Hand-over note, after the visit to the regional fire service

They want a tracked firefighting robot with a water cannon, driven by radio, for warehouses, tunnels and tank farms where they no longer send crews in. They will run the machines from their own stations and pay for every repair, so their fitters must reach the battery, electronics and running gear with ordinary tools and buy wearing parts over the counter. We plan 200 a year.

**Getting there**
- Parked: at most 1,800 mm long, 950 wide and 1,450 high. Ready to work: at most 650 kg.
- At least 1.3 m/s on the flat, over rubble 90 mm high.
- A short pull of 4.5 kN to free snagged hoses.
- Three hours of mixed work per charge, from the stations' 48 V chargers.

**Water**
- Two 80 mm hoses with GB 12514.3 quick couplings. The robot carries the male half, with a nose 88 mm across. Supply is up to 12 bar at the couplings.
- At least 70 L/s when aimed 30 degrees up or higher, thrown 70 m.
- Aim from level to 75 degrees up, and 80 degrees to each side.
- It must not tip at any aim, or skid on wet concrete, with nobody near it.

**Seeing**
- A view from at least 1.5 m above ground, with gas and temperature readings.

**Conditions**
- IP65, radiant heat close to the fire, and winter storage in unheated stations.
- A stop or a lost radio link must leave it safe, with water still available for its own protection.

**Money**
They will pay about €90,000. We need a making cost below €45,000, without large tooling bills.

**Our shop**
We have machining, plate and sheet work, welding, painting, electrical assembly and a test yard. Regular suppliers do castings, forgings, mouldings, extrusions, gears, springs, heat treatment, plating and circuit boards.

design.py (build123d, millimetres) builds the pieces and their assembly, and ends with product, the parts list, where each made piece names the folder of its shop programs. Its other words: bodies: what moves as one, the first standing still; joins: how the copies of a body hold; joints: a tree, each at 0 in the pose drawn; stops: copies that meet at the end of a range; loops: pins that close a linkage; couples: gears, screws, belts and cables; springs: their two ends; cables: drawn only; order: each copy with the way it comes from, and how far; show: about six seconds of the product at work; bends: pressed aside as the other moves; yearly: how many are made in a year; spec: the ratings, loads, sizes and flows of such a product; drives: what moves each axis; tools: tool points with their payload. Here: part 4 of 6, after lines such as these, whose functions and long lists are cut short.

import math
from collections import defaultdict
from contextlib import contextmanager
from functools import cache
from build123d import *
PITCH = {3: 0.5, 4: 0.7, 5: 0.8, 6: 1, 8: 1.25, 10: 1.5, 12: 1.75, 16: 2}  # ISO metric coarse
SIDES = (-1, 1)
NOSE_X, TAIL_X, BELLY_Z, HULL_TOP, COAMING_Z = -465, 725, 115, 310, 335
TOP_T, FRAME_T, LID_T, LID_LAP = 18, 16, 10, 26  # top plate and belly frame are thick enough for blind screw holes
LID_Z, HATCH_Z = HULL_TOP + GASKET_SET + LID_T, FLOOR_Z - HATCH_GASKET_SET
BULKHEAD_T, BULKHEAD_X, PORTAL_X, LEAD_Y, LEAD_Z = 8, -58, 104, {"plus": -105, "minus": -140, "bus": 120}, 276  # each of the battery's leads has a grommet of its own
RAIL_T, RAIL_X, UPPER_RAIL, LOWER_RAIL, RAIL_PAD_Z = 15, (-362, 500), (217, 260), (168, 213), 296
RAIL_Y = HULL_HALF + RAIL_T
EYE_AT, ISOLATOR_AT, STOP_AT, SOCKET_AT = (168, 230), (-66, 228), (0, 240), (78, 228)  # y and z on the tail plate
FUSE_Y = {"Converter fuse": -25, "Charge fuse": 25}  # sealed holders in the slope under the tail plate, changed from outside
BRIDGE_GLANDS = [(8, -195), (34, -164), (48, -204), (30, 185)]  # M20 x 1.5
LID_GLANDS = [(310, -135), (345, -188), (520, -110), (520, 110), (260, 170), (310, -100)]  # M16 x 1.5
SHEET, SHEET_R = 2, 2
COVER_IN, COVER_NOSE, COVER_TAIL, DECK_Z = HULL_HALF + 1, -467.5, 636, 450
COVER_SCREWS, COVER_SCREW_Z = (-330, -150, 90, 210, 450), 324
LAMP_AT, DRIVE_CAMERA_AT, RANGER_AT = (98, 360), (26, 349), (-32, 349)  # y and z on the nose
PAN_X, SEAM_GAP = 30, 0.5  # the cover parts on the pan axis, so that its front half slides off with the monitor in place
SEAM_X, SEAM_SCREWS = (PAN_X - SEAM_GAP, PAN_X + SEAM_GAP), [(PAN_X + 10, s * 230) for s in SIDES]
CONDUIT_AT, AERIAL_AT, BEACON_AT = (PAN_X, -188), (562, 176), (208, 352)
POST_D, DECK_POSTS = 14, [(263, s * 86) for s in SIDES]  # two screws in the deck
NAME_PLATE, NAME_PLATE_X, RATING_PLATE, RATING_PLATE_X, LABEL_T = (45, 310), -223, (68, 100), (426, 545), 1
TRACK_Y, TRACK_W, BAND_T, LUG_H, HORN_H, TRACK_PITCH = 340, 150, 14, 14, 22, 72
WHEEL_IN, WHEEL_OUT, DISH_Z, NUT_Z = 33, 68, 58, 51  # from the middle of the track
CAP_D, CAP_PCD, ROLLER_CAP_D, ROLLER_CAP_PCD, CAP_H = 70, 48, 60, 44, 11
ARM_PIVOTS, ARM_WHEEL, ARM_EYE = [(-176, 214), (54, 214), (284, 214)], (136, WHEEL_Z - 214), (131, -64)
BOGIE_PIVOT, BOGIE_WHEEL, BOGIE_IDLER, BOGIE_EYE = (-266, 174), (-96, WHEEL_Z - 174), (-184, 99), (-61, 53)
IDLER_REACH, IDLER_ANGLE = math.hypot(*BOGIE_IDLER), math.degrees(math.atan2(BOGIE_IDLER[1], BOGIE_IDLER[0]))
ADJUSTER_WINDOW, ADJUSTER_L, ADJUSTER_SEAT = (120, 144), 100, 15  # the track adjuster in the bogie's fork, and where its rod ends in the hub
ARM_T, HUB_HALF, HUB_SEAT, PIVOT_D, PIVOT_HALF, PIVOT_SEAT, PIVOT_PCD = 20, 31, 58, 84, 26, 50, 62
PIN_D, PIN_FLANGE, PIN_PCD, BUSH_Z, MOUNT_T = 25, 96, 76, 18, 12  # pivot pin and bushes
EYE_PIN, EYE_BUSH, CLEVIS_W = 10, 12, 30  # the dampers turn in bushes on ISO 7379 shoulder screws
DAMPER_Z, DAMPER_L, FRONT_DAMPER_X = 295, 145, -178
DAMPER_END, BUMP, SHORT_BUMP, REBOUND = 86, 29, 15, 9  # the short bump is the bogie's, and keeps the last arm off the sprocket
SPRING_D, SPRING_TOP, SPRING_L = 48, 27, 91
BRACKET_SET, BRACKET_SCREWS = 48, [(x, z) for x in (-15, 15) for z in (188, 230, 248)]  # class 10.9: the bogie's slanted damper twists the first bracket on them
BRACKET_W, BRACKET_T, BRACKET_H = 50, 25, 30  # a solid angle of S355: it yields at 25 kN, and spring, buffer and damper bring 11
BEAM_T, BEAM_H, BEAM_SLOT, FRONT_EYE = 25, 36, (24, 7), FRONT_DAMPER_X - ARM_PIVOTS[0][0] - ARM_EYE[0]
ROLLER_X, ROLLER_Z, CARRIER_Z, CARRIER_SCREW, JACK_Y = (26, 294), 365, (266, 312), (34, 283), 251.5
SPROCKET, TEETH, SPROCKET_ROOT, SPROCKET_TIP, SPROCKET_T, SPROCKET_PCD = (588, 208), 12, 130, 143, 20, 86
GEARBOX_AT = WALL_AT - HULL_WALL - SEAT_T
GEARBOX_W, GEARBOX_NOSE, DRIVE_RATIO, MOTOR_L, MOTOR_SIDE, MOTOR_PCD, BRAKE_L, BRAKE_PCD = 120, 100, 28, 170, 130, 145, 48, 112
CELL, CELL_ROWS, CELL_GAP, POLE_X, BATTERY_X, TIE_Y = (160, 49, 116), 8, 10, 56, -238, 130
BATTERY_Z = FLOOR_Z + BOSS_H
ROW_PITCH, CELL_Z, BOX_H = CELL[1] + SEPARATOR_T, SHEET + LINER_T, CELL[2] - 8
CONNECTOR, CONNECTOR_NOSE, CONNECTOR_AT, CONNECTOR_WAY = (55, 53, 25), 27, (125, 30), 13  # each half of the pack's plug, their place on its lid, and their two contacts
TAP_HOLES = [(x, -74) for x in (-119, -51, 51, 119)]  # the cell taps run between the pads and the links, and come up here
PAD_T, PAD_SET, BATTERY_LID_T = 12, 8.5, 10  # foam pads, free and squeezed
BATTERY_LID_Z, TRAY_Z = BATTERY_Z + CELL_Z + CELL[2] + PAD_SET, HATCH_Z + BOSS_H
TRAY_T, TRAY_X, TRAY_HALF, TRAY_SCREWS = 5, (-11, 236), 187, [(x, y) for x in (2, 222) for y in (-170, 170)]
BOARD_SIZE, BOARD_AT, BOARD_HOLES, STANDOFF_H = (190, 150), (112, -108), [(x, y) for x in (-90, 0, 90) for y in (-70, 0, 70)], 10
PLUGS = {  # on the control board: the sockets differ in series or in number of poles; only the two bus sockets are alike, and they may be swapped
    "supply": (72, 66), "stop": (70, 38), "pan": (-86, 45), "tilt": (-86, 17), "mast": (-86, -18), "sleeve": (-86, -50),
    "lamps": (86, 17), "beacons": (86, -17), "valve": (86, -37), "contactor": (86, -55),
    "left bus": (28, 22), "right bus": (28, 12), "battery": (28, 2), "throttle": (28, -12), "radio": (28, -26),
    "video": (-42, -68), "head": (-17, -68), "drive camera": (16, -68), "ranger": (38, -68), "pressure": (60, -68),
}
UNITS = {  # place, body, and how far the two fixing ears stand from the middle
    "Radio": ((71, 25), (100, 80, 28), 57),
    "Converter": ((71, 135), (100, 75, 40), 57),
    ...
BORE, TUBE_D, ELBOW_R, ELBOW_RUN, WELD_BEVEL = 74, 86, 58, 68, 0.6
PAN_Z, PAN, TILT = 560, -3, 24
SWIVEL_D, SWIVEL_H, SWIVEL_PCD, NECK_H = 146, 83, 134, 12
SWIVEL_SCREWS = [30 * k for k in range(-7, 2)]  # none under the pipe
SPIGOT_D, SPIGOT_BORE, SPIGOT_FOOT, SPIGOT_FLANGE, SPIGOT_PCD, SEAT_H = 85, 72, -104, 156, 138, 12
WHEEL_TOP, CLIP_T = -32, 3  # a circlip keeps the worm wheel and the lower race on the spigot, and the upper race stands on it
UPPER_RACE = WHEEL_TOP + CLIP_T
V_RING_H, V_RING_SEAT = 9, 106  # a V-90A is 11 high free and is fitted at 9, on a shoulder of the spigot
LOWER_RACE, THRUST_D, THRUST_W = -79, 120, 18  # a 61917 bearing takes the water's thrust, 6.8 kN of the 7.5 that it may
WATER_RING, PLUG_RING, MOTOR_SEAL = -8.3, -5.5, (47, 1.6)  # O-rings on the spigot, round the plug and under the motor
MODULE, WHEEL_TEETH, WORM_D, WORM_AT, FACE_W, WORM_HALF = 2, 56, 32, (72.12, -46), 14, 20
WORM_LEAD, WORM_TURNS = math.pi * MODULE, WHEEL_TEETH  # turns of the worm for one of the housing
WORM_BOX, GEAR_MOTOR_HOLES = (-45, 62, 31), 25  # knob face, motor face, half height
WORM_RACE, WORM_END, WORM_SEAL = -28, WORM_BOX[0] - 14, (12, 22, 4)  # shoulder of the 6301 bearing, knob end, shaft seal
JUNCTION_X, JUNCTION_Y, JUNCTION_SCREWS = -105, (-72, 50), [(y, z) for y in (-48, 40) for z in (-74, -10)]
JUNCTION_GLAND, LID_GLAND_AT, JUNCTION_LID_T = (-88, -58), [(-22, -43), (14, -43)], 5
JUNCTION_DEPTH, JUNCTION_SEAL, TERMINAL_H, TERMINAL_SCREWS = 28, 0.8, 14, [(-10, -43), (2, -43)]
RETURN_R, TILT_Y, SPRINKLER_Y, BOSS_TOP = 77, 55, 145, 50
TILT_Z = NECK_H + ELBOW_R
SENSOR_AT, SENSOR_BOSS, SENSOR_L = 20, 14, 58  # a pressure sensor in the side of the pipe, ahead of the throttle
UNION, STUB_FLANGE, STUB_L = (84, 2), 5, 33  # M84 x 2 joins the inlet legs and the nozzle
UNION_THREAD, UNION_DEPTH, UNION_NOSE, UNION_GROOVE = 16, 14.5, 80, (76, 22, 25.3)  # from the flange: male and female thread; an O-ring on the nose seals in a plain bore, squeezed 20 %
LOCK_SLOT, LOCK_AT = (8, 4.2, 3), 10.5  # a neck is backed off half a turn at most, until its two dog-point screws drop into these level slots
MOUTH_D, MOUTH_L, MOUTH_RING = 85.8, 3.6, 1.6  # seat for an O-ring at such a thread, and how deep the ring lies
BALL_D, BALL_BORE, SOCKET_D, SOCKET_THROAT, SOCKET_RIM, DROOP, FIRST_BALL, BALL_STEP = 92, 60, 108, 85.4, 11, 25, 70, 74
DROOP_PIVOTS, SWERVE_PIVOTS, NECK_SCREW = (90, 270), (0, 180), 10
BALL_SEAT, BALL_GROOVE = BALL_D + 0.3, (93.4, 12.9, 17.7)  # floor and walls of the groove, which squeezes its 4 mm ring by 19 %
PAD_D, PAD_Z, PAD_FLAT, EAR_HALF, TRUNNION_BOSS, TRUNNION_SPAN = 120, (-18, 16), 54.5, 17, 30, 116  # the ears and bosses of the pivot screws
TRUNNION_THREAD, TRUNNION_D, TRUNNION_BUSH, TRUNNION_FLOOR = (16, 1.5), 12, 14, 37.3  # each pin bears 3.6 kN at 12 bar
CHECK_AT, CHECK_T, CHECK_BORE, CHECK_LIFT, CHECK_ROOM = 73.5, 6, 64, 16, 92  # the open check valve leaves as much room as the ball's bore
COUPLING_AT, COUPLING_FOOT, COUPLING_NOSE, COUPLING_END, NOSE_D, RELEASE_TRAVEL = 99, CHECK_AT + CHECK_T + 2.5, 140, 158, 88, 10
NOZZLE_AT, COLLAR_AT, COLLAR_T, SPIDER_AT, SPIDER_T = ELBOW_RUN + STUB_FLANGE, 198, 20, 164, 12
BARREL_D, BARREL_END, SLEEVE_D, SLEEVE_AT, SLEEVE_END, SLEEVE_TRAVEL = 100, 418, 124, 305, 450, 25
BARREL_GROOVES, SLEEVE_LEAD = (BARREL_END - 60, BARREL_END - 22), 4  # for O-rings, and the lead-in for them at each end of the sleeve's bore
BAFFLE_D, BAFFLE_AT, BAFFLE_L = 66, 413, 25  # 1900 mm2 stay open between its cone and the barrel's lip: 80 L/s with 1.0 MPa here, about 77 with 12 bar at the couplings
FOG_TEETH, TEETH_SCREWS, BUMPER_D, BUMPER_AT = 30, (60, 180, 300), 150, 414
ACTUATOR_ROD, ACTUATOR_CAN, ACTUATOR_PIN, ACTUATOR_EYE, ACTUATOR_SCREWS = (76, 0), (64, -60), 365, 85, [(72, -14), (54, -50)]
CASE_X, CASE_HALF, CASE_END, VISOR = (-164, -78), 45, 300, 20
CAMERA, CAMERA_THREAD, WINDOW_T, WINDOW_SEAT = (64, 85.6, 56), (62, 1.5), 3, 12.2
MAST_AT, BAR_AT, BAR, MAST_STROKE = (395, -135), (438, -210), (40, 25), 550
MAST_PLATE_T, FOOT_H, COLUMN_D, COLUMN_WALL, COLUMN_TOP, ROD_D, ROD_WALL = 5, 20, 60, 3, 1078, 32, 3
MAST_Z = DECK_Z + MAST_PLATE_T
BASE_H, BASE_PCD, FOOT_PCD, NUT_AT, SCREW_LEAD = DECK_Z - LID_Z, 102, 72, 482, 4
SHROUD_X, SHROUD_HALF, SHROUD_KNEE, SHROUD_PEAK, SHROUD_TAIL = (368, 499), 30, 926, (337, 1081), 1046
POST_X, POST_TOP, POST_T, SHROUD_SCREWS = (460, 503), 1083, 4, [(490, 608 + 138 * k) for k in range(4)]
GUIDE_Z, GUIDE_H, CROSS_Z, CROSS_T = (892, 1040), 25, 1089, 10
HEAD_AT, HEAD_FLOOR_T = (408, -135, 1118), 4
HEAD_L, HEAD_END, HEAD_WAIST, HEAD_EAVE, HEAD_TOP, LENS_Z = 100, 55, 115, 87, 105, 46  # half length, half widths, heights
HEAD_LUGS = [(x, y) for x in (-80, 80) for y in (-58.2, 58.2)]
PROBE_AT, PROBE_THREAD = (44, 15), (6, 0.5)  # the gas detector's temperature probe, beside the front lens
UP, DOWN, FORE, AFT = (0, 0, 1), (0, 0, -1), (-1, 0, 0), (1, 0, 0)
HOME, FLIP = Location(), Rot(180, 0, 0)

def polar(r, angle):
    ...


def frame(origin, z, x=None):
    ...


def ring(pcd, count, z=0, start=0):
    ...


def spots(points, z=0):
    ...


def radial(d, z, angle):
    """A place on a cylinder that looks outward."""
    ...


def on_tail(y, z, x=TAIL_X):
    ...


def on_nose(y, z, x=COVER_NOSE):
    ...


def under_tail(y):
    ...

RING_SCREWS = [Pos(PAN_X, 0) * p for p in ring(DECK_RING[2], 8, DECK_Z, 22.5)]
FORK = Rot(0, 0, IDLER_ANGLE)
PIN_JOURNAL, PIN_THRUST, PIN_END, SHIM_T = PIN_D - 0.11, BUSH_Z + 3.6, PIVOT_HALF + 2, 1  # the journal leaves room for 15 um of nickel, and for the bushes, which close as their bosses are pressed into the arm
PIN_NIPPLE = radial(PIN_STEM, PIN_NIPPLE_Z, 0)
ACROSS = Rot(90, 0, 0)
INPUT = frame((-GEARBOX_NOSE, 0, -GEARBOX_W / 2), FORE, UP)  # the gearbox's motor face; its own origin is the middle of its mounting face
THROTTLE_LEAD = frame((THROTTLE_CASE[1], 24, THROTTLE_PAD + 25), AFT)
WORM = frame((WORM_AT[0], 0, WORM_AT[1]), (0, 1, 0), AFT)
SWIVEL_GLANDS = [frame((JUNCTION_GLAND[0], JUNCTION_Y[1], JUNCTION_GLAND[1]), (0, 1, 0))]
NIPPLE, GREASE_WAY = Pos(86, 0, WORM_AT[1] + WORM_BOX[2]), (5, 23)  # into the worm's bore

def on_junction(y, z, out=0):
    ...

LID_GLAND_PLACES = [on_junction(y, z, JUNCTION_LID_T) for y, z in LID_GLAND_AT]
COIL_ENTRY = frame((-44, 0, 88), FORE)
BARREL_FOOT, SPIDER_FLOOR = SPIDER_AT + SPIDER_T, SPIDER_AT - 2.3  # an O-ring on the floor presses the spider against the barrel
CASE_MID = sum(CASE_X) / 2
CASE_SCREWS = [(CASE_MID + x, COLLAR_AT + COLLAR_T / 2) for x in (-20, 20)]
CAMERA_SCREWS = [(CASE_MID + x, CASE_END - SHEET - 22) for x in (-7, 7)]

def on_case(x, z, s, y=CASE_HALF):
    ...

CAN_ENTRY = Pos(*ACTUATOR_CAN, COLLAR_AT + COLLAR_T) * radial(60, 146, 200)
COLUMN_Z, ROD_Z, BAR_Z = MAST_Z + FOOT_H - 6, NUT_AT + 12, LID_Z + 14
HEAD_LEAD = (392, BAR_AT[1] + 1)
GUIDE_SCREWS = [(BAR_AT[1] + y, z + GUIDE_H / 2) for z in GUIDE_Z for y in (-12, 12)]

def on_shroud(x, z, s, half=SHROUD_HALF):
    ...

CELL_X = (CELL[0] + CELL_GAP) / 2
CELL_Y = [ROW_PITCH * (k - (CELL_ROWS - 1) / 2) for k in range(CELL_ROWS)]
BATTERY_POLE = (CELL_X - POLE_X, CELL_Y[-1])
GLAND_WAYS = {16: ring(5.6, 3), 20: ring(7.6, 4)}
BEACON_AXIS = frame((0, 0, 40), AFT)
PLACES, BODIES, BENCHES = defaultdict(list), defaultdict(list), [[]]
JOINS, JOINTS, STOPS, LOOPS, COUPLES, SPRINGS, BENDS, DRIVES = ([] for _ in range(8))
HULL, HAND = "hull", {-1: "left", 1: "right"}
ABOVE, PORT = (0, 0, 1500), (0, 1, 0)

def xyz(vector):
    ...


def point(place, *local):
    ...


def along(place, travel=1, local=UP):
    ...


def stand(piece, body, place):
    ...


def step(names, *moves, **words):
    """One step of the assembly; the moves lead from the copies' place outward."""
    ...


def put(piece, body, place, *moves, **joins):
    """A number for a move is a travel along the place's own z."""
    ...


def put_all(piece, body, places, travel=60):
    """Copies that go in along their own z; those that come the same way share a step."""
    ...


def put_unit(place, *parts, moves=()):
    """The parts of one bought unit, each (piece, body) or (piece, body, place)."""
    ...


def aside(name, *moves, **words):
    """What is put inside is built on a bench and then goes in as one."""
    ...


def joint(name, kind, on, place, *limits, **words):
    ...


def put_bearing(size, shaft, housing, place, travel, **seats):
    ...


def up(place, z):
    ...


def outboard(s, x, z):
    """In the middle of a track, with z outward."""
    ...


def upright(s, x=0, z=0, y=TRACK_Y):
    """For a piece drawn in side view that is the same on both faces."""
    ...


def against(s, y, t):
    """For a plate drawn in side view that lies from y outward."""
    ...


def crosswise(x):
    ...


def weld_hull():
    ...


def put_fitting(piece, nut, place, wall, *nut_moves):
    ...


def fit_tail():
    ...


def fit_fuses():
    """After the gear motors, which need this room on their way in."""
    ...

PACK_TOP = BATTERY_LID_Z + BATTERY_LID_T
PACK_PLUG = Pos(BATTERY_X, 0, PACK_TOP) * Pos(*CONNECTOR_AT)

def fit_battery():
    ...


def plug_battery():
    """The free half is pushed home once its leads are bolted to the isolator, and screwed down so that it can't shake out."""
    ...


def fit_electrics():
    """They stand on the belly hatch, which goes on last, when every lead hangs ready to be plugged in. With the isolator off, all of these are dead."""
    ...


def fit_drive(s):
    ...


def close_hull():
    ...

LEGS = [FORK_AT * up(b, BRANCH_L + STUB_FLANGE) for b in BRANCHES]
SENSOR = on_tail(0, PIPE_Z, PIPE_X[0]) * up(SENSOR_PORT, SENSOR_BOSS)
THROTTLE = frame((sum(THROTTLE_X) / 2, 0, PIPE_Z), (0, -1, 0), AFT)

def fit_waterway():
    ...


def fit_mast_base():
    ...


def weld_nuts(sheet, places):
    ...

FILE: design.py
def fit_cover():
    seam, from_below = spots(SEAM_SCREWS, DECK_Z), ((60, 0, 0), (0, 0, -150))
    with aside("rear cover", ABOVE):
        deck = put("Rear deck", HULL, HOME)
        weld_nuts(deck, [p for p in RING_SCREWS if p.position.X > PAN_X])
        sides = {s: put(f"{HAND[s].title()} cover side", HULL, against(s, COVER_IN, SHEET), (0, s * 100, 0), weld=deck) for s in SIDES}
        tunnel = put("Tunnel", HULL, HOME, (400, 0, 0), weld=deck)
        plinth = put("Plinth", HULL, HOME, 200, weld=[deck, sides[-1], tunnel])
        end = put("Tunnel end", HULL, crosswise(COVER_TAIL - SHEET), 100, weld=tunnel)
        put("Left quarter", HULL, HOME, (200, 0, 0), weld=[sides[-1], plinth, tunnel, end])
        put("Right quarter", HULL, HOME, (400, 0, 0), weld=[sides[1], deck, tunnel, end])
        for x in RATING_PLATE_X:
            put("Rating plate", HULL, Pos(x, 0, DECK_Z), 30, glue=tunnel)
        for beacon in (on_tail(s * BEACON_AT[0], BEACON_AT[1], COVER_TAIL) for s in SIDES):
            put_unit(beacon, ("Beacon", HULL), ("Beacon dome", HULL, beacon * BEACON_AXIS), moves=[100])
            put("Thin nut M16", HULL, up(beacon, -SHEET) * FLIP, 30, (0, 0, -150))
    with aside("front cover", (-600, 0, 0)):
        deck = put("Deck", HULL, HOME)
        weld_nuts(deck, [p for p in RING_SCREWS if p.position.X < PAN_X])
        for s, screw in zip(SIDES, seam):
            weld_nuts(put("Seam tab", HULL, up(screw, -SHEET), -20, weld=deck), [up(screw, -SHEET)])
            put("Front cover side", HULL, against(s, COVER_IN, SHEET), (0, s * 100, 0), weld=deck)
        hood = put("Nose hood", HULL, HOME, (-100, 0, 100), weld=deck)
        put("Nose ridge", HULL, HOME, 100, weld=[hood, deck])
        put("Name plate", HULL, Pos(NAME_PLATE_X, 0, DECK_Z), 30, glue=deck)
        for lamp in (on_nose(s * LAMP_AT[0], LAMP_AT[1]) for s in SIDES):
            put_unit(lamp, ("Headlamp", HULL), ("Lamp lens", HULL), moves=[100])
            put("Panel nut M40", HULL, up(lamp, -SHEET) * FLIP, *from_below)
        put_fitting("Drive camera", "Panel nut M25", on_nose(*DRIVE_CAMERA_AT), SHEET, *from_below)
        put_fitting("Ranger", "Panel nut M18", on_nose(*RANGER_AT), SHEET, *from_below)
    put("Deck ring", HULL, Pos(PAN_X, 0, DECK_Z), 100)
    put_all("Button screw M4x10", HULL, [up(p, SHEET) for p in RING_SCREWS] + seam)
    put_all("Button screw M6x12", HULL, spots(DECK_POSTS, DECK_Z))
    step([stand("Deck grommet", HULL, Pos(*CONDUIT_AT, DECK_Z))], in_place="opened")
    put_all("Button screw M6x8", HULL, [up(outboard(s, x, COVER_SCREW_Z), COVER_IN + SHEET - TRACK_Y) for s in SIDES for x in COVER_SCREWS])
    for s, aerial in zip(SIDES, ("Rod aerial", "Whip aerial")):
        put(aerial, HULL, Pos(AERIAL_AT[0], s * AERIAL_AT[1], LID_Z), 200)

def put_wheels(kind, body, at, tyred=True):
    """A twin wheel on its live axle; gives the two treads."""
    cap, pcd, nut = ("Wheel cap", CAP_PCD, "Lock nut M16") if tyred else ("Roller cap", ROLLER_CAP_PCD, "Lock nut M10")
    treads = []
    for k, face in enumerate((at, at * FLIP)):
        if tyred:
            with aside(f"{body} {('outer', 'inner')[k]} half", along(face, 100)):
                rim = put(kind, body, face)
                treads.append(put(f"{kind.split()[-1].title()} tyre", body, face, 60, glue=rim))
        else:
            treads.append(put(kind, body, face, 100))
        put(nut, body, up(face, NUT_Z), 60)
        put(cap, body, up(face, DISH_Z), 60)
        put_all("Button screw M5x20", body, [face * p for p in ring(pcd, 4, DISH_Z + CAP_H)])
    return treads


def put_axle(axle_piece, size, inside, body, on, at, hub):
    put(axle_piece, body, at, 150)
    for face in (at, at * FLIP):
        put_bearing(size, body, on, up(face, inside), 80, outer=hub)
    joint(body, "hinge", on, Pos(at.position) * ACROSS)


def swing(eye, upper, length):
    """How far an arm turns until its damper has this length; eye and upper are measured from the pivot."""
    a, b, now = math.hypot(*eye), math.hypot(*upper), math.dist(eye, upper)
    angle = lambda c: math.degrees(math.acos((a * a + b * b - c * c) / (2 * a * b)))
    return round(math.copysign(1, eye[0] * upper[1] - eye[1] * upper[0]) * (angle(now) - angle(length)), 2)


def put_damper(arm, s, pivot, eye, upper_x, unit, bump):
    lower, upper, body, rod = (pivot[0] + eye[0], pivot[1] + eye[1]), (upper_x, DAMPER_Z), f"{arm} damper", f"{arm} damper rod"
    length, lean = math.dist(lower, upper), Rot(0, math.degrees(math.atan2(upper[0] - lower[0], upper[1] - lower[1])), 0)
    head, foot = (Pos(x, s * TRACK_Y, z) * lean for x, z in (upper, lower))
    seat = up(head, -SPRING_TOP - SPRING_L)
    with aside(body, along(head, 150)):
        buffers = [(f"{unit} buffer", rod, seat)] * (bump == SHORT_BUMP)
        parts = put_unit(head, (f"{unit} body", body), (f"{unit} rod", rod, foot), *buffers)
        BENDS.extend([buffer, parts[0]] for buffer in parts[2:])
        SPRINGS.append({"copy": put("Spring" if bump == BUMP else "End spring", body, seat, 160), "from": [rod, point(seat)], "to": [body, point(seat, 0, 0, SPRING_L)]})
        put("Preload ring", body, up(head, -SPRING_TOP), 60)
    pin = outboard(s, *lower)
    put("Shoulder screw 10x30", rod, up(pin, CLEVIS_W / 2), 80)
    put("Lock nut M8", rod, up(pin * FLIP, CLEVIS_W / 2), 60)
    limits = sorted(swing(eye, (upper[0] - pivot[0], upper[1] - pivot[1]), length + d) for d in (REBOUND, -bump))
    joint(arm, "hinge", HULL, upright(s, *pivot), *limits)
    joint(body, "hinge", HULL, upright(s, *upper))
    joint(rod, "slide", body, foot, -REBOUND, bump)
    LOOPS.append({"between": [rod, arm], "at": point(pin), "axis": PORT})
    STOPS.extend({"joint": arm, "at": limit, "between": parts[:2]} for limit in limits)


def fit_arm(arm, s, pivot):
    """A trailing arm or the front bogie, with its wheels and damper; gives the treads by wheel."""
    front = pivot == BOGIE_PIVOT
    at, flat, wheel_at = outboard(s, *pivot), upright(s, *pivot), BOGIE_WHEEL if front else ARM_WHEEL
    wheels = {f"{arm} wheel": ("Road wheel", outboard(s, pivot[0] + wheel_at[0], pivot[1] + wheel_at[1]))}
    with aside(f"{arm} pin", along(at, 150)):
        pin = put("Pivot pin", HULL, at * Rot(0, 0, 90 * s))  # its nipple looks down, between the wheels
        put("Grease nipple", HULL, at * Rot(0, 0, 90 * s) * PIN_NIPPLE, 30)
    put_all("Cap screw M8x25", HULL, [at * p for p in ring(PIN_PCD, 4, RAIL_Y + MOUNT_T - TRACK_Y, 45)], 150)
    with aside(arm, along(at, 250)):
        web = put("Bogie" if front else "Swing arm", arm, flat)
        for face in (at, at * FLIP):
            boss = put("Pivot boss", arm, face, 60, press=web)
            put("Pivot bush", arm, up(face, BUSH_Z), 60, press=boss)
        put("Pivot seal", arm, up(at * FLIP, PIVOT_HALF) * FLIP, -60, press=boss)
        put("Eye bush", arm, flat * Pos(*(BOGIE_EYE if front else ARM_EYE)), 60, press=web)
        (body, (_, place)), = wheels.items()
        hub = put("Wheel hub", arm, place, 80, press=web)
        put("Circlip 58", arm, up(place * FLIP, ARM_T / 2 + 0.15), 60, snap=hub)
        put_axle("Axle", 6204, HUB_HALF - 14, body, arm, place, hub)
        if front:  # the idler slides 30 mm in and 24 mm out in its fork; it is drawn set and locked, with no joint of its own
            fork = flat * FORK
            for u in (ADJUSTER_WINDOW[0], ADJUSTER_WINDOW[1] - 8.4):  # each nut is run up against its end of the window
                put("Nut M10", arm, fork * frame((u, 0, 0), AFT, PORT), along(at, 60))
            with aside(f"{HAND[s]} idler hub", along(fork, 150, AFT)):
                hub = put("Idler hub", arm, fork * Pos(IDLER_REACH, 0))
                put("Adjuster rod", arm, fork * frame((IDLER_REACH - ADJUSTER_SEAT, 0, 0), AFT), -40)
            wheels[f"{HAND[s]} idler"] = ("Idler", outboard(s, pivot[0] + BOGIE_IDLER[0], pivot[1] + BOGIE_IDLER[1]))
            put_axle("Axle", 6204, HUB_HALF - 14, f"{HAND[s]} idler", arm, wheels[f"{HAND[s]} idler"][1], hub)
            put_damper(arm, s, pivot, BOGIE_EYE, FRONT_DAMPER_X, "Front damper", SHORT_BUMP)
        else:
            put_damper(arm, s, pivot, ARM_EYE, pivot[0] + ARM_EYE[0], *(("Rear damper", SHORT_BUMP) if pivot == ARM_PIVOTS[-1] else ("Damper", BUMP)))
        treads = {body: put_wheels(kind, body, place) for body, (kind, place) in wheels.items()}
    put("Thrust washer", HULL, up(at, PIN_THRUST), 60)
    put("Circlip 25", HULL, up(at, PIN_THRUST + SHIM_T + 0.05), 60, snap=pin)
    with aside(f"{arm} cap", along(at, 60)):
        put("Pivot cap", arm, up(at, PIVOT_HALF))
        step([stand("O-ring 44x2", arm, up(at, PIVOT_HALF - 2))], in_place="opened")
    put_all("Button screw M5x16", arm, [at * p for p in ring(PIVOT_PCD, 4, PIVOT_HALF + 6)])
    return treads


def fit_bracket(s, k):
    eyes = [ARM_PIVOTS[k][0] + ARM_EYE[0]] + [FRONT_DAMPER_X] * (k == 0)
    x = eyes[0] - BRACKET_SET
    with aside(f"{HAND[s]} bracket {k + 1}", (0, 0, 300)):
        foot = put("Bracket plate", HULL, against(s, RAIL_Y, BRACKET_T) * Pos(x, 0))
        bar = put("Bracket stub", HULL, up(outboard(s, x, DAMPER_Z), RAIL_Y + BRACKET_T - TRACK_Y), 60, weld=foot)
        put("Damper beam" if k else "Twin beam", HULL, upright(s, eyes[0], DAMPER_Z), (0, s * 60, 0), weld=bar)
    put_all("Cap screw M8x35", HULL, [up(outboard(s, x + dx, z), RAIL_Y + BRACKET_T - TRACK_Y) for dx, z in BRACKET_SCREWS], 160)
    for eye in eyes:
        put("Shoulder screw 10x25", HULL, up(outboard(s, eye, DAMPER_Z), BEAM_T / 2), 80)
        put("Lock nut M8", HULL, up(outboard(s, eye, DAMPER_Z) * FLIP, BEAM_T / 2), 20, (0, 0, 300))


def fit_roller(s, k):
    x, body = ROLLER_X[k], f"{HAND[s]} roller {k + 1}"
    at = outboard(s, x, ROLLER_Z)
    with aside(body, (0, s * 200, 0)):
        carrier = put("Roller carrier", HULL, Pos(x, s * RAIL_Y, RAIL_PAD_Z) * Rot(0, 0, 90 - 90 * s))
        post = put("Roller post", HULL, upright(s, x, ROLLER_Z), (0, s * 60, 0), weld=carrier)
        put_axle("Roller axle", 6001, ARM_T / 2 - 8, body, HULL, at, post)
        treads = put_wheels("Roller", body, at, False)
        put("Nut M6", HULL, Pos(x, s * JACK_Y, CARRIER_Z[1]), 60)
        put("Cap screw M6x50", HULL, Pos(x, s * JACK_Y, RAIL_PAD_Z + 50), 60)  # the jack screw: a long key reaches it from above, between cover and track
    put_all("Cap screw M8x25", HULL, [up(outboard(s, x + a * CARRIER_SCREW[0], CARRIER_SCREW[1]), RAIL_Y + MOUNT_T - TRACK_Y) for a in SIDES], 160)
    return {body: treads}


def fit_running_gear(s, sprocket):
    treads = fit_arm(f"{HAND[s]} bogie", s, BOGIE_PIVOT)
    for k, pivot in enumerate(ARM_PIVOTS):
        treads |= fit_arm(f"{HAND[s]} arm {k + 1}", s, pivot)
        fit_bracket(s, k)
    for k in range(len(ROLLER_X)):
        treads |= fit_roller(s, k)
    track = stand("Track", HULL, upright(s))  # it runs round its wheels, but is listed with the hull
    step([track], in_place="wound")  # an endless band, worked on from the side with the idler drawn back
    for body, (outer, inner) in treads.items():
        COUPLES.append({"follows": body, "drive": f"{HAND[s]} sprocket", "between": [outer, sprocket], "belt": track})


def fit_inlet(s, neck):
    droop, swerve, poppet, release = (f"{HAND[s]} inlet {word}" for word in ("droop", "swerve", "check valve", "release ring"))
    knuckle = up(neck, FIRST_BALL) * Rot(0, -DROOP, 0)
    socket = up(knuckle, BALL_STEP)
    step([stand("O-ring 76x2.5", HULL, up(neck, sum(UNION_GROOVE[1:]) / 2))], in_place="opened")
    with aside(f"{HAND[s]} inlet", along(neck, 150)):
        inner = put("Inlet neck", HULL, neck)
        for piece, body, on, at, pivots, limits in (("Inlet knuckle", droop, HULL, knuckle, DROOP_PIVOTS, (0, 2 * DROOP)), ("Inlet socket", swerve, droop, socket, SWERVE_PIVOTS, (-DROOP, DROOP))):
            for a in pivots:
                put("Ball bush", on, at * radial(2 * TRUNNION_FLOOR, 0, a), 40, press=inner)
            with aside(body, along(at, 100)):
                outer = put(piece, body, at)
                seal = stand("O-ring 86x4", body, up(at, sum(BALL_GROOVE[1:]) / 2))
                step([seal], in_place="opened")
            put_all("Pivot screw", body, [at * radial(TRUNNION_SPAN, 0, a) for a in pivots])
            joint(body, "hinge", on, at * radial(0, 0, pivots[0]), *limits, holds_by=[seal, inner])
            STOPS.extend({"joint": body, "at": limit, "between": [outer, inner]} for limit in limits)
            inner = outer
        valve = put_unit(socket, ("Check valve seat", swerve), ("Check valve poppet", poppet), moves=[100])
        put("Union seal", swerve, up(socket, CHECK_AT + CHECK_T), 100)
        with aside(f"{HAND[s]} coupling", along(socket, 100)):
            nose = put("Coupling", swerve, socket)
            sleeve = put("Release ring", release, socket, -80)
    for a in DROOP_PIVOTS:
        put("Dog screw M6x10", HULL, neck * radial(UNION[0] - 2 * LOCK_SLOT[2] + 20, NECK_SCREW, a), 12, (0, 0, 100))
    joint(release, "slide", swerve, up(socket, COUPLING_NOSE), -RELEASE_TRAVEL, 0, holds_by="hand")
    STOPS.extend({"joint": release, "at": limit, "between": [sleeve, end]} for limit, end in ((-RELEASE_TRAVEL, outer), (0, nose)))
    joint(poppet, "slide", swerve, socket, -CHECK_LIFT, 0, holds_by="load")
    STOPS.extend({"joint": poppet, "at": limit, "between": valve} for limit in (-CHECK_LIFT, 0))
    return socket


PAN_FIXED = Pos(PAN_X, 0, PAN_Z)
PAN_MOVING = PAN_FIXED * Rot(0, 0, PAN)
TILT_FIXED = PAN_MOVING * frame((-2 * RETURN_R, TILT_Y, TILT_Z), (0, -1, 0), UP)
TILT_MOVING = TILT_FIXED * Rot(0, 0, -TILT)
NOZZLE = TILT_MOVING * frame((0, 0, TILT_Z), PORT, AFT)
VALVE = PAN_MOVING * Pos(0, SPRINKLER_Y, TILT_Z + BOSS_TOP)
COIL = VALVE * frame((0, 0, 36), AFT, UP)


# The lid's two elbows, turned from the swivel's axis toward its motor: the tilt's look left and forward, the pan's left and up
ELBOW_TURNS = {"pan": (-90, 0), "tilt": (40, 40)}


def lid_elbow(body, moving, k):
    return moving * Pos(-JUNCTION_SEAL, 0) * LID_GLAND_PLACES[k] * Rot(0, 0, ELBOW_TURNS[body][k])


def fit_swivel(body, on, fixed, angle, gland):
    """The spigot and worm wheel stand still; housing, worm and motor walk round them."""
    moving, worm_body = fixed * Rot(0, 0, angle), f"{body} worm"
    bore = moving * WORM
    turned = bore * Rot(0, 0, WORM_TURNS * angle)
    nuts = [fixed * p for p in ring(SPIGOT_PCD, 12, SPIGOT_FOOT + 10, 15)]  # a spanner takes them off under the housing, and the swivel lifts off whole
    put_all("Flange stud", on, [up(p, 5.7) for p in nuts], 150)
    put("O-ring 80x3", on, up(fixed, SPIGOT_FOOT + 1.15), 150)
    spigot = put("Spigot", on, fixed, 150)
    put_all("Nut M6", on, nuts, 150)
    lip = stand("V-ring", on, up(fixed, -SWIVEL_H - V_RING_H))
    step([lip], in_place="opened")
    JOINS.append([lip, spigot, "press"])
    with aside(f"{body} housing", along(fixed, 200)):
        housing = put("Swivel housing", body, moving)
        put_bearing(6301, worm_body, body, up(bore, WORM_RACE - 12), 150, outer=housing)
        put("Worm seal", body, up(bore, WORM_BOX[0]), -40, press=housing)
        put("Grease nipple", body, moving * NIPPLE, 30)
        put("Terminal block", body, moving, along(moving, 60, FORE))
        put_all("Cap screw M4x20", body, [moving * on_junction(y, z, TERMINAL_H - JUNCTION_DEPTH) for y, z in TERMINAL_SCREWS])
        put("Junction gasket", body, moving, along(moving, 60, FORE))
        lid = moving * Pos(-JUNCTION_SEAL, 0)
        put("Junction lid", body, lid, along(moving, 60, FORE))
        put_all("Button screw M4x12", body, [lid * on_junction(y, z, JUNCTION_LID_T) for y, z in JUNCTION_SCREWS])
        put(gland, body, moving * SWIVEL_GLANDS[0], 60)
        for k in range(len(LID_GLAND_PLACES)):
            put("Elbow gland", body, lid_elbow(body, moving, k), 60)
    put_bearing(61917, on, body, up(fixed, LOWER_RACE), 150, outer=housing)
    put("Wheel key", on, fixed * radial(SPIGOT_D - 7, WORM_AT[1], 0), 5, along(fixed, 150), press=spigot)
    wheel = put("Worm wheel", on, fixed, 150)
    put("Circlip 85", on, up(fixed, WHEEL_TOP), 100, snap=spigot)
    with aside(worm_body, along(bore, 150), lead=round(WORM_LEAD, 4), at=point(bore)):  # its bearing is pressed on before it is screwed into mesh
        worm = put("Worm", worm_body, turned)
        put_bearing(6004, worm_body, body, up(bore, WORM_BOX[1] - 12), 60, inner=worm)
    put("O-ring 43x2", body, up(bore, WORM_BOX[1] - MOTOR_SEAL[1] / 2), 60)
    motor = put_unit(up(bore, WORM_BOX[1]), ("Gear motor", body), ("Gear motor shaft", worm_body, up(turned, WORM_BOX[1])), moves=[60])
    put_all("Cap screw M5x20", body, [bore * Pos(a * GEAR_MOTOR_HOLES, b * GEAR_MOTOR_HOLES, WORM_BOX[1] + 10) for a in SIDES for b in SIDES], 160)
    knob = up(turned, WORM_BOX[0] - 1) * FLIP
    with aside(f"{body} knob", along(knob, 18), along(moving, 100, AFT)):
        put("Knob", worm_body, knob)
        put("Set screw M5x12", worm_body, knob * radial(34, 6, 0), 40)
    joint(worm_body, "hinge", body, bore)
    COUPLES.append({"follows": worm_body, "drive": body, "ratio": WORM_TURNS, "between": [worm, wheel]})
    DRIVES.append({"joint": body, "by": motor, "rated": 105, "peak": 140, "speed": 10, "brake": True})  # 4.2 N m at 93 rpm through 56 : 1 at 45 %, peak at the bridge's 3.2 A; it has no brake, the worm locks itself


def put_plug(body, moving):
    bored = put("Swivel plug", body, moving)
    return bored, put("Elbow", body, up(moving, NECK_H), 100, weld=bored)


def fill_plug(bored, body, on, moving):
    """After welding, the upper race is pressed into the plug on the bench; it then slides over the spigot with it."""
    step([stand("O-ring 84x3.5", body, up(moving, WATER_RING)), stand("O-ring 118x2.5", body, up(moving, PLUG_RING))], in_place="opened")
    put_bearing(61817, on, body, up(moving, UPPER_RACE), -60, outer=bored)


def close_swivel(body, moving):
    put_all("Cap screw M6x20", body, [moving * Pos(*polar(SWIVEL_PCD / 2, a), 8) for a in SWIVEL_SCREWS], 130)


def fit_monitor():
    fit_swivel("pan", HULL, PAN_FIXED, PAN, "Gland M16")
    with aside("riser", (0, 0, 300)):
        bored, elbow = put_plug("pan", PAN_MOVING)
        bend = put("Return bend", "pan", up(PAN_MOVING, TILT_Z), along(PAN_MOVING, 100, PORT), weld=elbow)
        put("Spigot seat", "pan", up(TILT_FIXED, SPIGOT_FOOT - SEAT_H), 200, weld=bend)
        fill_plug(bored, "pan", HULL, PAN_MOVING)
        fit_swivel("tilt", "pan", TILT_FIXED, -TILT, "Three-way gland")
        with aside("nozzle elbow", along(TILT_FIXED, 200)):
            bored, elbow = put_plug("tilt", TILT_MOVING)
            put("Stub", "tilt", up(NOZZLE, ELBOW_RUN), 100, weld=elbow)
            fill_plug(bored, "tilt", "pan", TILT_MOVING)
        close_swivel("tilt", TILT_MOVING)
    close_swivel("pan", PAN_MOVING)
    joint("pan", "hinge", HULL, PAN_FIXED, -90 - PAN, 90 - PAN)
    joint("tilt", "hinge", "pan", TILT_FIXED, TILT - 90, TILT + 15)  # from straight up to 15 degrees down; that is the monitor's own range: on this deck the aiming camera would strike at 4 to 10 degrees down at every pan angle, so the controller stops it at 3
    put_unit(VALVE, ("Sprinkler valve", "pan"), ("Valve coil", "pan", COIL), moves=[100])
    put("Gland M16", "pan", COIL * COIL_ENTRY, 12, along(COIL, 100))
    put("Sprinkler", "pan", up(VALVE, 84), 100)
    put("Sprinkler cap", "pan", up(VALVE, 84 + 118), 60)


def put_camera(body, wall, *moves, camera="Camera", window="Window"):
    """A camera behind a sheet's outer face, clamped to it by its bezel."""
    put(camera, body, up(wall, -SHEET), *moves)
    put(window, body, up(wall, 10 - SHEET), 60)
    with aside(f"bezel {len(PLACES['Bezel']) + 1}", along(wall, 60)):
        put("Window seal", body, up(wall, WINDOW_SEAT), -60, glue=put("Bezel", body, wall))


def fit_nozzle():
    at, body = NOZZLE, "tilt"
    step([stand("O-ring 76x2.5", body, up(at, NOZZLE_AT + sum(UNION_GROOVE[1:]) / 2))], in_place="opened")
    with aside("nozzle", along(at, 150)):
        put("Nozzle base", body, at)
        put("O-ring 76x3", body, up(at, (SPIDER_FLOOR + SPIDER_AT) / 2), 100)
        with aside("stem", along(at, 100)):
            put("Stem", body, at)
            put("Spider", body, up(at, SPIDER_AT), -60)
            put("Cap screw M10x25", body, up(at, SPIDER_AT) * FLIP, 60)
        with aside("barrel", along(at, 300)):
            put("Barrel", body, at)
            put("Collar", body, at, -80)
            step([stand("O-ring 80x3", body, up(at, COLLAR_AT - MOUTH_RING))], in_place="opened")
            step([stand("O-ring 95x3", body, up(at, g + 2)) for g in BARREL_GROOVES], in_place="opened")
        with aside("sleeve", along(at, 200)):
            sleeve = put("Sleeve", "sleeve", at)
            put("Fog teeth", "sleeve", at, 60)
            put_all("Set screw M4x6", "sleeve", [at * radial(SLEEVE_D + 4, SLEEVE_END - 5, a) for a in TEETH_SCREWS])
            put("Bumper", "sleeve", at, 80, glue=sleeve)
        put("Baffle", body, at, 80)
        put("Cap screw M10x40", body, up(at, BAFFLE_AT + BAFFLE_L), 80)
        parts = put_unit(at, ("Actuator", body), ("Actuator rod", "sleeve"), moves=[along(at, 150, AFT)])
        put_all("Cap screw M5x30", body, [at * p * FLIP for p in spots(ACTUATOR_SCREWS, COLLAR_AT)], 150)
        put("Cap screw M5x30", "sleeve", at * radial(2 * ACTUATOR_EYE, ACTUATOR_PIN, 0), 60)
        with aside("aiming camera", along(at, 100, FORE)):
            front = put("Camera front", body, at, 120, weld=put("Camera case", body, at))
            put("Visor", body, at * frame((CASE_MID, 0, CASE_END), AFT, PORT), along(at, 60), weld=front)
            put_camera(body, at * Pos(CASE_MID, 0, CASE_END), -150, camera="Thermal camera", window="Infrared window")  # germanium, since glass is opaque to it
            put_all("Button screw M4x10", body, [at * on_case(x, z, s) for s in SIDES for x, z in CAMERA_SCREWS])
        put_all("Button screw M4x10", body, [at * on_case(x, z, s) for s in SIDES for x, z in CASE_SCREWS])
        put_all("Gland M16", body, [at * CAN_ENTRY, at * Pos(CASE_MID, 0, COLLAR_AT) * FLIP], 30)
    joint("sleeve", "slide", body, up(at, SLEEVE_AT), -SLEEVE_TRAVEL, 0)
    DRIVES.append({"joint": "sleeve", "by": parts, "rated": 750, "peak": 750, "speed": 8, "brake": True})  # it has no brake, its screw locks itself


def fit_mast():
    axis, head, lift = Pos(*MAST_AT), Pos(*HEAD_AT), "mast"
    with aside("mast post", ABOVE):
        put("Mast post", HULL, HOME, 100, weld=put("Mast plate", HULL, Pos(0, 0, DECK_Z)))
        for z in GUIDE_Z:
            put("Guide block", HULL, Pos(*BAR_AT, z), (-100, 0, 0))
        put_all("Button screw M5x16", HULL, [on_tail(y, z, POST_X[1]) for y, z in GUIDE_SCREWS])
    with aside("column", ABOVE):  # the screw is pressed home on the bench, where an anvil stands under the inner ring
        foot = put("Mast foot", HULL, up(axis, MAST_Z))
        put("Column", HULL, axis, 60, weld=foot)
        put_bearing(6001, "lead screw", HULL, up(axis, MAST_Z), -60, outer=foot)
        thrust = BODIES["lead screw"][-1]
        with aside("lift", ABOVE):
            cross = put("Cross plate", lift, Pos(0, 0, CROSS_Z))
            legs = [put("Lift rod", lift, axis, -100, weld=cross), put("Guide bar", lift, Pos(*BAR_AT, BAR_Z), -100, weld=cross)]
            put("Head floor", lift, head, 60, weld=legs)
            put("Head grommet", lift, Pos(*HEAD_LEAD, HEAD_AT[2] + HEAD_FLOOR_T), 40)
            put("Gas detector", lift, up(head, HEAD_FLOOR_T), 100)
            put_all("Cap screw M4x8", lift, [head * Pos(0, s * 72, HEAD_FLOOR_T + 3) for s in SIDES])
            with aside("head", (0, 0, 150)):
                roof, ends, walls = put("Head roof", lift, head), [head, head * Rot(0, 0, 180)], []
                for end, wall in zip(ends, ("Head wall", "Front head wall")):
                    walls.append(put(wall, lift, end, -150, weld=[roof, *walls]))
                    for x, y in HEAD_LUGS[2:]:
                        put("Head lug", lift, end * Pos(x, y, HEAD_FLOOR_T), -60, weld=walls[-1])
                for end in ends:
                    put_camera(lift, end * on_tail(0, LENS_Z, HEAD_L), -12, (0, 0, -150))
                put("Heat probe", lift, ends[1] * on_tail(*PROBE_AT, HEAD_L), 30)
            put_all("Button screw M5x12", lift, [head * p * FLIP for p in spots(HEAD_LUGS)])
            with aside("column cap", (0, 0, -800)):
                cap = put("Column cap", HULL, up(axis, COLUMN_TOP))
                step([stand("O-ring 32x2.5", HULL, up(axis, COLUMN_TOP + 2))], in_place="opened")
            nut, screw = put_unit(axis, ("Lead nut", lift), ("Lead screw", "lead screw"), moves=[-800])
            put_all("Cap screw M3x6", lift, [axis * radial(ROD_D, NUT_AT + 22, a) for a in (0, 180)])
        JOINS.append([screw, thrust, "press"])
        put_all("Button screw M4x12", HULL, [axis * radial(COLUMN_D, COLUMN_TOP - 8, a) for a in (0, 180)])
    for p in ring(FOOT_PCD, 4, MAST_Z + FOOT_H, 45):
        put("Cap screw M6x35", HULL, axis * p, 45, (math.copysign(110, p.position.X), 0, 0), ABOVE)
    with aside("shroud", (-200, 0, 0)):
        front = put("Shroud front", HULL, Pos(0, BAR_AT[1]))
        for s in SIDES:
            put("Shroud side", HULL, Pos(0, BAR_AT[1]) * against(s, SHROUD_HALF - SHEET, SHEET), (0, s * 60, 0), weld=front)
    put_all("Button screw M4x6", HULL, [on_shroud(x, z, s) for s in SIDES for x, z in SHROUD_SCREWS])
    joint(lift, "slide", HULL, up(axis, NUT_AT), 0, MAST_STROKE)
    STOPS.append({"joint": lift, "at": MAST_STROKE, "between": [nut, cap]})
    joint("lead screw", "hinge", HULL, up(axis, MAST_Z))
    COUPLES.append({"follows": "lead screw", "drive": lift, "ratio": -360 / SCREW_LEAD, "between": [screw, nut], "unit": True})


weld_hull()
fit_tail()
fit_battery()
SPROCKETS = {s: fit_drive(s) for s in SIDES}
fit_fuses()
plug_battery()
close_hull()
fit_waterway()
fit_mast_base()
fit_cover()
for s in SIDES:
    fit_running_gear(s, SPROCKETS[s])
INLETS = {s: fit_inlet(s, leg) for s, leg in zip(SIDES, LEGS)}
fit_monitor()
fit_nozzle()
fit_mast()
fit_electrics()


# ---------------------------------------------------------------- product

STEEL, STRONG, C45, ALLOY, STAINLESS, ALUMINIUM = "mild steel S235", "structural steel S355", "steel C45", "alloy steel 42CrMo4", "stainless steel 304", "aluminium 6061-T6"
CHAMPAGNE, COVER_RED, RED, BLACK, MATT_BLACK, GREY = "#b9b2a4 paint", "#e5230f paint", "#d01420 paint", "#151517 paint", "#202224 paint", "grey paint"
BLACKENED, ANODISED, HARD_ANODISED, RUBBER, PLASTIC = "blackened steel", "#141416 anodised aluminium", "#33312e anodised aluminium", "black rubber", "black plastic"
BLACK_STAINLESS = "#202224 blackened stainless steel"
DAMPER, FRONT_DAMPER, REAR_DAMPER = (f"hydraulic damper {size}, with bushed eye" for size in ("145 mm, stroke 38", "164 mm, stroke 24, polyurethane buffer", "145 mm, stroke 24, polyurethane buffer"))
GEARBOX, MOTOR, BRAKE = "right-angle gearbox 28:1, hollow output 40, 600 N m", "brushless motor 48 V 3 kW 3000 rpm", "spring-applied brake 16 N m 24 V, bore 19"

GEAR_MOTOR, LIFT_MOTOR = "flameproof planetary gear motor 24 V 60 W 93 rpm 4.2 N m with absolute multi-turn encoder, CANopen", "planetary gear motor 42 mm 24 V 420 rpm 0.8 N m with absolute multi-turn encoder, CANopen"
ACTUATOR, LEAD_SCREW = "linear actuator 24 V 750 N, stroke 25, with end switches", "lead screw Tr16 x 4 with flanged nut"  # the screw's maker turns its end and its nut to drawing
CHECK_VALVE, SOLENOID = "insert check valve DN65 PN16, full bore", "angle solenoid valve G3/4 24 V 12 W PN16"
BUTTERFLY = "control butterfly valve DN100 PN16, weld ends, swing-through disc, pad ISO 5211 F05"
QUARTER_TURN = "flameproof quarter-turn actuator 24 V 20 W 40 N m, CANopen, returns in 3 s on its own capacitor when power or bus fails"
LAMP, BEACON, BONDED_SEAL = "LED lamp 24 V 10 W, M40", "LED warning beacon 24 V 3 W", "bonded seal M16, 16.7 x 24 x 1.5, nitrile, 400 bar"


def made(folder, material, finish, *threads):
    return {"folder": folder, "material": material, "finish": finish, **({"threads": list(threads)} if threads else {})}


def bought(name, finish, material, grams, *threads):
    return {"bought": name, "finish": finish, "material": material, "grams": grams, **({"threads": list(threads)} if threads else {})}


def male(d, pitch, z0, z1, at=HOME):
    return {"male": True, "d": d, "pitch": pitch, "from": point(at, 0, 0, z0), "to": point(at, 0, 0, z1)}


def female(*thread):
    return {**male(*thread), "male": False}


def tapped(d, depth, *places):
    return [female(d, PITCH[d], 0, -depth, p) for p in places]


CAMERA_FIXINGS = [male(*CAMERA_THREAD, 10, 0), *tapped(4, 10, *[frame((x, s * CAMERA[1] / 2, -22), (0, s, 0)) for x in (-7, 7) for s in SIDES])]


# ---------------------------------------------------------------- cables

CABLES = []  # leads that end on the belly hatch or in the front cover are longer than drawn, so that these can be taken off and unplugged
CONDUIT, RED_LEAD, BLACK_LEAD, ORANGE_LEAD = "#9a9da0 plastic", "red rubber", "black rubber", "orange rubber"


def cable(d, finish, *route):
    """route: points, or places whose z is the way that the cable runs there; the name of a body holds for what follows it."""
    body, stations = HULL, []
    for item in route:
        if isinstance(item, str):
            body = item
        else:
            stations.append((body, item.position, Vector(along(item))) if isinstance(item, Location) else (body, Vector(item), None))
    through = []
    for k, (body, at, way) in enumerate(stations):
        before, after = stations[max(k - 1, 0)][1], stations[min(k + 1, len(stations) - 1)][1]
        run = sum((v.normalized() for v in (at - before, after - at) if v.length), Vector()).normalized()
        through.append([body, xyz(at), xyz(run if way is None else way * math.copysign(1, way.dot(run)))])
    CABLES.append({"d": d, "finish": finish, "through": through})


def terminal(unit, end, side=1):
    (x, y), (length, _, high), _ = UNITS[unit]
    floor = {"Battery manager": PACK_TOP, "Fuse": PACK_TOP, "Traction controller": HATCH_Z}.get(unit, TRAY_Z + TRAY_T)
    return Pos(x + end * (length / 2 - 12), side * y, floor + high)


def plug(name):
    return Pos(*BOARD_AT) * Pos(*PLUGS[name], TRAY_Z + TRAY_T + STANDOFF_H + 1.6)


def rising(place, high):
    return place, up(place, high)


def through_gland(at, z, way=HOME):
    return [Pos(*at, z + h) * way for h in (-TOP_T - 4, 26)]


def through_bulkhead(lead):
    return [on_tail(LEAD_Y[lead], LEAD_Z, BULKHEAD_X + h) for h in (-6, BULKHEAD_T + 6)]


def wire_power():
    plus, minus = (Pos(BATTERY_X + s * BATTERY_POLE[0], BATTERY_POLE[1], BATTERY_Z + CELL_Z + CELL[2] + 4) for s in (1, -1))
    isolator, stop, socket = (on_tail(*at, TAIL_X - deep) for at, deep in ((ISOLATOR_AT, 48), (STOP_AT, 47), (SOCKET_AT, 40)))
    pack, fuses = Pos(BATTERY_X, 0, PACK_TOP), {name: up(under_tail(y), -50) for name, y in FUSE_Y.items()}
    contact = lambda pole, end: PACK_PLUG * frame((pole * CONNECTOR_WAY, end * (CONNECTOR[1] + CONNECTOR_NOSE / 2), CONNECTOR[2] / 2), PORT)
    switch = lambda pole, high: [up(isolator, z) * Pos(9 * high, 9 * pole) for z in (0, -20)]
    cable(9, RED_LEAD, plus, point(pack, 46, 171, 22), terminal("Fuse", -1).position)
    cable(9, RED_LEAD, terminal("Fuse", 1).position, point(pack, 138, 138, 20), contact(1, 1))
    cable(9, BLACK_LEAD, minus, point(pack, -43, 140, 26), point(pack, -60, 40, 29), terminal("Battery manager", -1).position)
    cable(9, BLACK_LEAD, terminal("Battery manager", 1).position, point(pack, 60, 60, 24), point(pack, 58, 112, 16), point(pack, 85, 136, 13), point(pack, 111, 112, 13), contact(-1, 1))
    for pole, lead, finish in ((1, "plus", RED_LEAD), (-1, "minus", BLACK_LEAD)):  # these two are fixed in the hull, and stay there when the hatch comes down
        cable(9, finish, contact(pole, -1), *through_bulkhead(lead), (40, 6 * pole - 90, 246), (108, 6 * pole - 70, 234), (250, 6 * pole - 56, 262), (560, -62 - 8 * pole, 262), *switch(pole, 1)[::-1])
    cable(9, RED_LEAD, *switch(1, -1), (590, -56, 232), (400, 6, 250), (260, 56, 242), terminal("Contactor", 1))
    cable(9, BLACK_LEAD, *switch(-1, -1), (590, -46, 214), (470, -43, 216), terminal("Traction controller", 1, -1))
    cable(9, BLACK_LEAD, terminal("Traction controller", 1, -1), (433, 0, 204), terminal("Traction controller", 1))
    for s in SIDES:
        motor = up(outboard(s, *SPROCKET), GEARBOX_AT) * INPUT * Rot(0, 0, 90 + 90 * s)
        controller = terminal("Traction controller", -1, s).position
        cable(7, RED_LEAD, terminal("Contactor", -1), (204, 52 + 10 * s, 236), (254, s * 36, 226), terminal("Traction controller", -1, s))
        cable(18, ORANGE_LEAD, Pos(controller + (70, s * 14, 0)), motor * frame((s * 25, 70, MOTOR_L - 40), AFT))
        cable(4, BLACK_LEAD, Pos(controller + (30, s * 28, 0)), (302, s * 78, 212), motor * radial(128, MOTOR_L + 24, 90 - 90 * s))
        cable(4, BLACK_LEAD, Pos(controller + (24, s * 14, 0)), (270, s * 72, 216), (228, s * 112, 214), up(motor, MOTOR_L + BRAKE_L + 20))
        cable(4, BLACK_LEAD, *rising(plug(f"{HAND[s]} bus"), 25), (170, s * 8 - 60, 214), (262, s * 22, 214), Pos(controller + (24, -s * 14, 0)))
        aerial = Pos(AERIAL_AT[0], s * AERIAL_AT[1], LID_Z - LID_T)
        cable(3, BLACK_LEAD, terminal("Radio", 1), (150, 36 + 4 * s, 246), (300, s * 50, 294), (480, s * 120, 298), (540, s * 164, 293), aerial)
    cable(4, RED_LEAD, switch(1, -1)[0], (650, -60, 206), fuses["Converter fuse"].position)
    cable(4, RED_LEAD, fuses["Converter fuse"], (590, -14, 204), (420, 14, 222), (240, 112, 226), (134, 132, 206), terminal("Converter", 1))
    cable(5, BLACK_LEAD, terminal("Traction controller", 1), (400, 56, 208), (240, 104, 218), (134, 126, 200), terminal("Converter", 1))
    cable(6, BLACK_LEAD, terminal("Converter", -1), (44, 90, 205), (160, -15, 204), *rising(plug("supply"), 20)[::-1])
    cable(6, BLACK_LEAD, *rising(plug("radio"), 20), (110, -90, 200), (50, -12, 196), terminal("Radio", -1))
    cable(5, BLACK_LEAD, *rising(plug("video"), 16), (62, -130, 198), (38, -10, 200), terminal("Radio", -1))  # the four video pairs
    cable(3, BLACK_LEAD, *rising(plug("valve"), 16), (130, -160, 200), (64, -196, 250), *through_gland(BRIDGE_GLANDS[2], HULL_TOP))  # from its gland on, this pair runs in the pan's cable
    cable(4, BLACK_LEAD, *rising(plug("contactor"), 20), (214, -110, 204), (196, 10, 216), Pos(190, 52, TRAY_Z + TRAY_T + 56))
    cable(5, BLACK_LEAD, *rising(plug("stop"), 25), (240, -10, 205), (560, 0, 225), up(stop, -20), stop)  # four cores, a pair for each contact
    cable(7, RED_LEAD, socket * Pos(8, 0), up(socket, -25) * Pos(8, 0), (636, 50, 222), fuses["Charge fuse"])
    cable(7, RED_LEAD, fuses["Charge fuse"], (628, -4, 214), (634, -54, 218), switch(1, -1)[0])
    cable(7, BLACK_LEAD, socket * Pos(-8, 0), up(socket, -25) * Pos(-8, 0), (480, 52, 226), terminal("Traction controller", 1))


def wire_battery():
    """Seventeen cell taps, welded to the links and the end poles, and two thermistors on the cans; the manager reports over CAN."""
    floor, top, lid = Pos(BATTERY_X, 0), BATTERY_Z + CELL_Z + CELL[2], BATTERY_LID_Z + BATTERY_LID_T
    links = [(s * (CELL_X + POLE_X * (1 if k % 2 else -1)), y - ROW_PITCH / 2, top + 6) for s in SIDES for k, y in enumerate(CELL_Y) if k]
    poles = [(BATTERY_POLE[0], CELL_Y[0], top + 6), *[(s * BATTERY_POLE[0], CELL_Y[-1], top + 4) for s in SIDES]]
    for x, y, z in links + poles + [(x, CELL_Y[4], top) for x, _ in TAP_HOLES[1:3]]:
        u, v = min(TAP_HOLES, key=lambda at: abs(at[0] - x))
        way = math.copysign(1, y - v)
        run = [(u, y - 10 * way, top + 4), (u, v + 10 * way, top + 4)] if abs(y - v) > 30 else [(u - math.copysign(5, u - x), y, top + 7), (u, (y + v) / 2, top + 6)]
        cable(1.5, RED_LEAD, *[point(floor, *p) for p in [(x, y, z), *run]], *rising(floor * Pos(u, v, BATTERY_LID_Z + 2), 9), point(floor, 0.8 * u, v + 8, lid + 9), point(floor, 0.6 * u, -UNITS["Battery manager"][1][1] / 2, lid + 7))
    cable(4, BLACK_LEAD, point(floor, 40, UNITS["Battery manager"][1][1] / 2, lid + 7), (-150, 92, 303), (-96, 116, 298), *through_bulkhead("bus"), (0, 84, 250), (110, -50, 214), *rising(plug("battery"), 20)[::-1])


def wire_deck():
    nose = [(on_nose(s * LAMP_AT[0], LAMP_AT[1]), 45, "lamps") for s in SIDES] + [(on_nose(*DRIVE_CAMERA_AT), 40, "drive camera"), (on_nose(*RANGER_AT), 40, "ranger")]
    for k, (at, deep, name) in enumerate(nose):
        cable(4, BLACK_LEAD, *rising(plug(name), 25), (130, -60, 208 + 5 * k), (64, 60, 226 + 5 * k), *through_gland(BRIDGE_GLANDS[-1], HULL_TOP, GLAND_WAYS[20][k]), (-20, 160, 362 + 5 * k), (-300, at.position.Y, 358), up(at, -deep - 25), up(at, -deep))
    for s, gland in zip(SIDES, LID_GLANDS[2:4]):
        beacon = on_tail(s * BEACON_AT[0], BEACON_AT[1], COVER_TAIL)
        cable(5, BLACK_LEAD, *rising(plug("beacons"), 25), (210, -90 + 4 * s, 246), (290, s * 40, 284), (470, s * 80, 284), *through_gland(gland, LID_Z), (560, s * 135, 366), up(beacon, -34), up(beacon, -16))
    cable(5, BLACK_LEAD, *rising(plug("pressure"), 25), (176, -120, 240), (210, 60, 262), *through_gland(LID_GLANDS[4], LID_Z), (252, 174, 378), up(SENSOR, SENSOR_L + 16), up(SENSOR, SENSOR_L))
    lead = Pos(*MAST_AT, LID_Z) * radial(84, 22, 180)
    cable(6, BLACK_LEAD, *rising(plug("throttle"), 25), (180, -112, 232), (280, -100, 266), *through_gland(LID_GLANDS[5], LID_Z), (310, -114, 388), THROTTLE * up(THROTTLE_LEAD, 12))
    cable(5, BLACK_LEAD, *rising(plug("mast"), 25), (108, -134, 226), (250, -135, 274), *through_gland(LID_GLANDS[0], LID_Z), (325, -135, 364), up(lead, 6), up(lead, -21))
    x, y = HEAD_LEAD  # the head's lead is a spiral cord that hangs in the shroud
    coil = [(x + polar(10, 90 * k)[0], y + polar(10, 90 * k)[1], 500 + 5 * k) for k in range(113)]
    cable(4, BLACK_LEAD, *rising(plug("head"), 25), (140, -176, 236), (290, -190, 280), *through_gland(LID_GLANDS[1], LID_Z), (378, y, 410), Pos(x, y, DECK_Z), *coil, "mast", Pos(x, y, CROSS_Z), Pos(x, y, HEAD_AT[2] + 8), (x, y + 9, HEAD_AT[2] + 28))
    for end in (Pos(*HEAD_AT), Pos(*HEAD_AT) * Rot(0, 0, 180)):
        cable(3, BLACK_LEAD, "mast", end * Pos(16, 0, HEAD_FLOOR_T + UNITS["Gas detector"][1][2]), end * on_tail(0, LENS_Z + 20, HEAD_L - SHEET - CAMERA[2]))
    cable(2, BLACK_LEAD, "mast", point(end, HEAD_L - SHEET, *PROBE_AT), point(end, 90, 48, 20), point(end, 50, 48, 20), point(end, UNITS["Gas detector"][1][0] / 2, 48, 20))


def in_conduit(d, lead, before, sleeved, after):
    """A lead, with corrugated conduit over the stretch that lies outside the hull."""
    cable(lead, BLACK_LEAD, *before, *sleeved, *after)
    cable(d, CONDUIT, *[item for item in before if isinstance(item, str)], *sleeved)
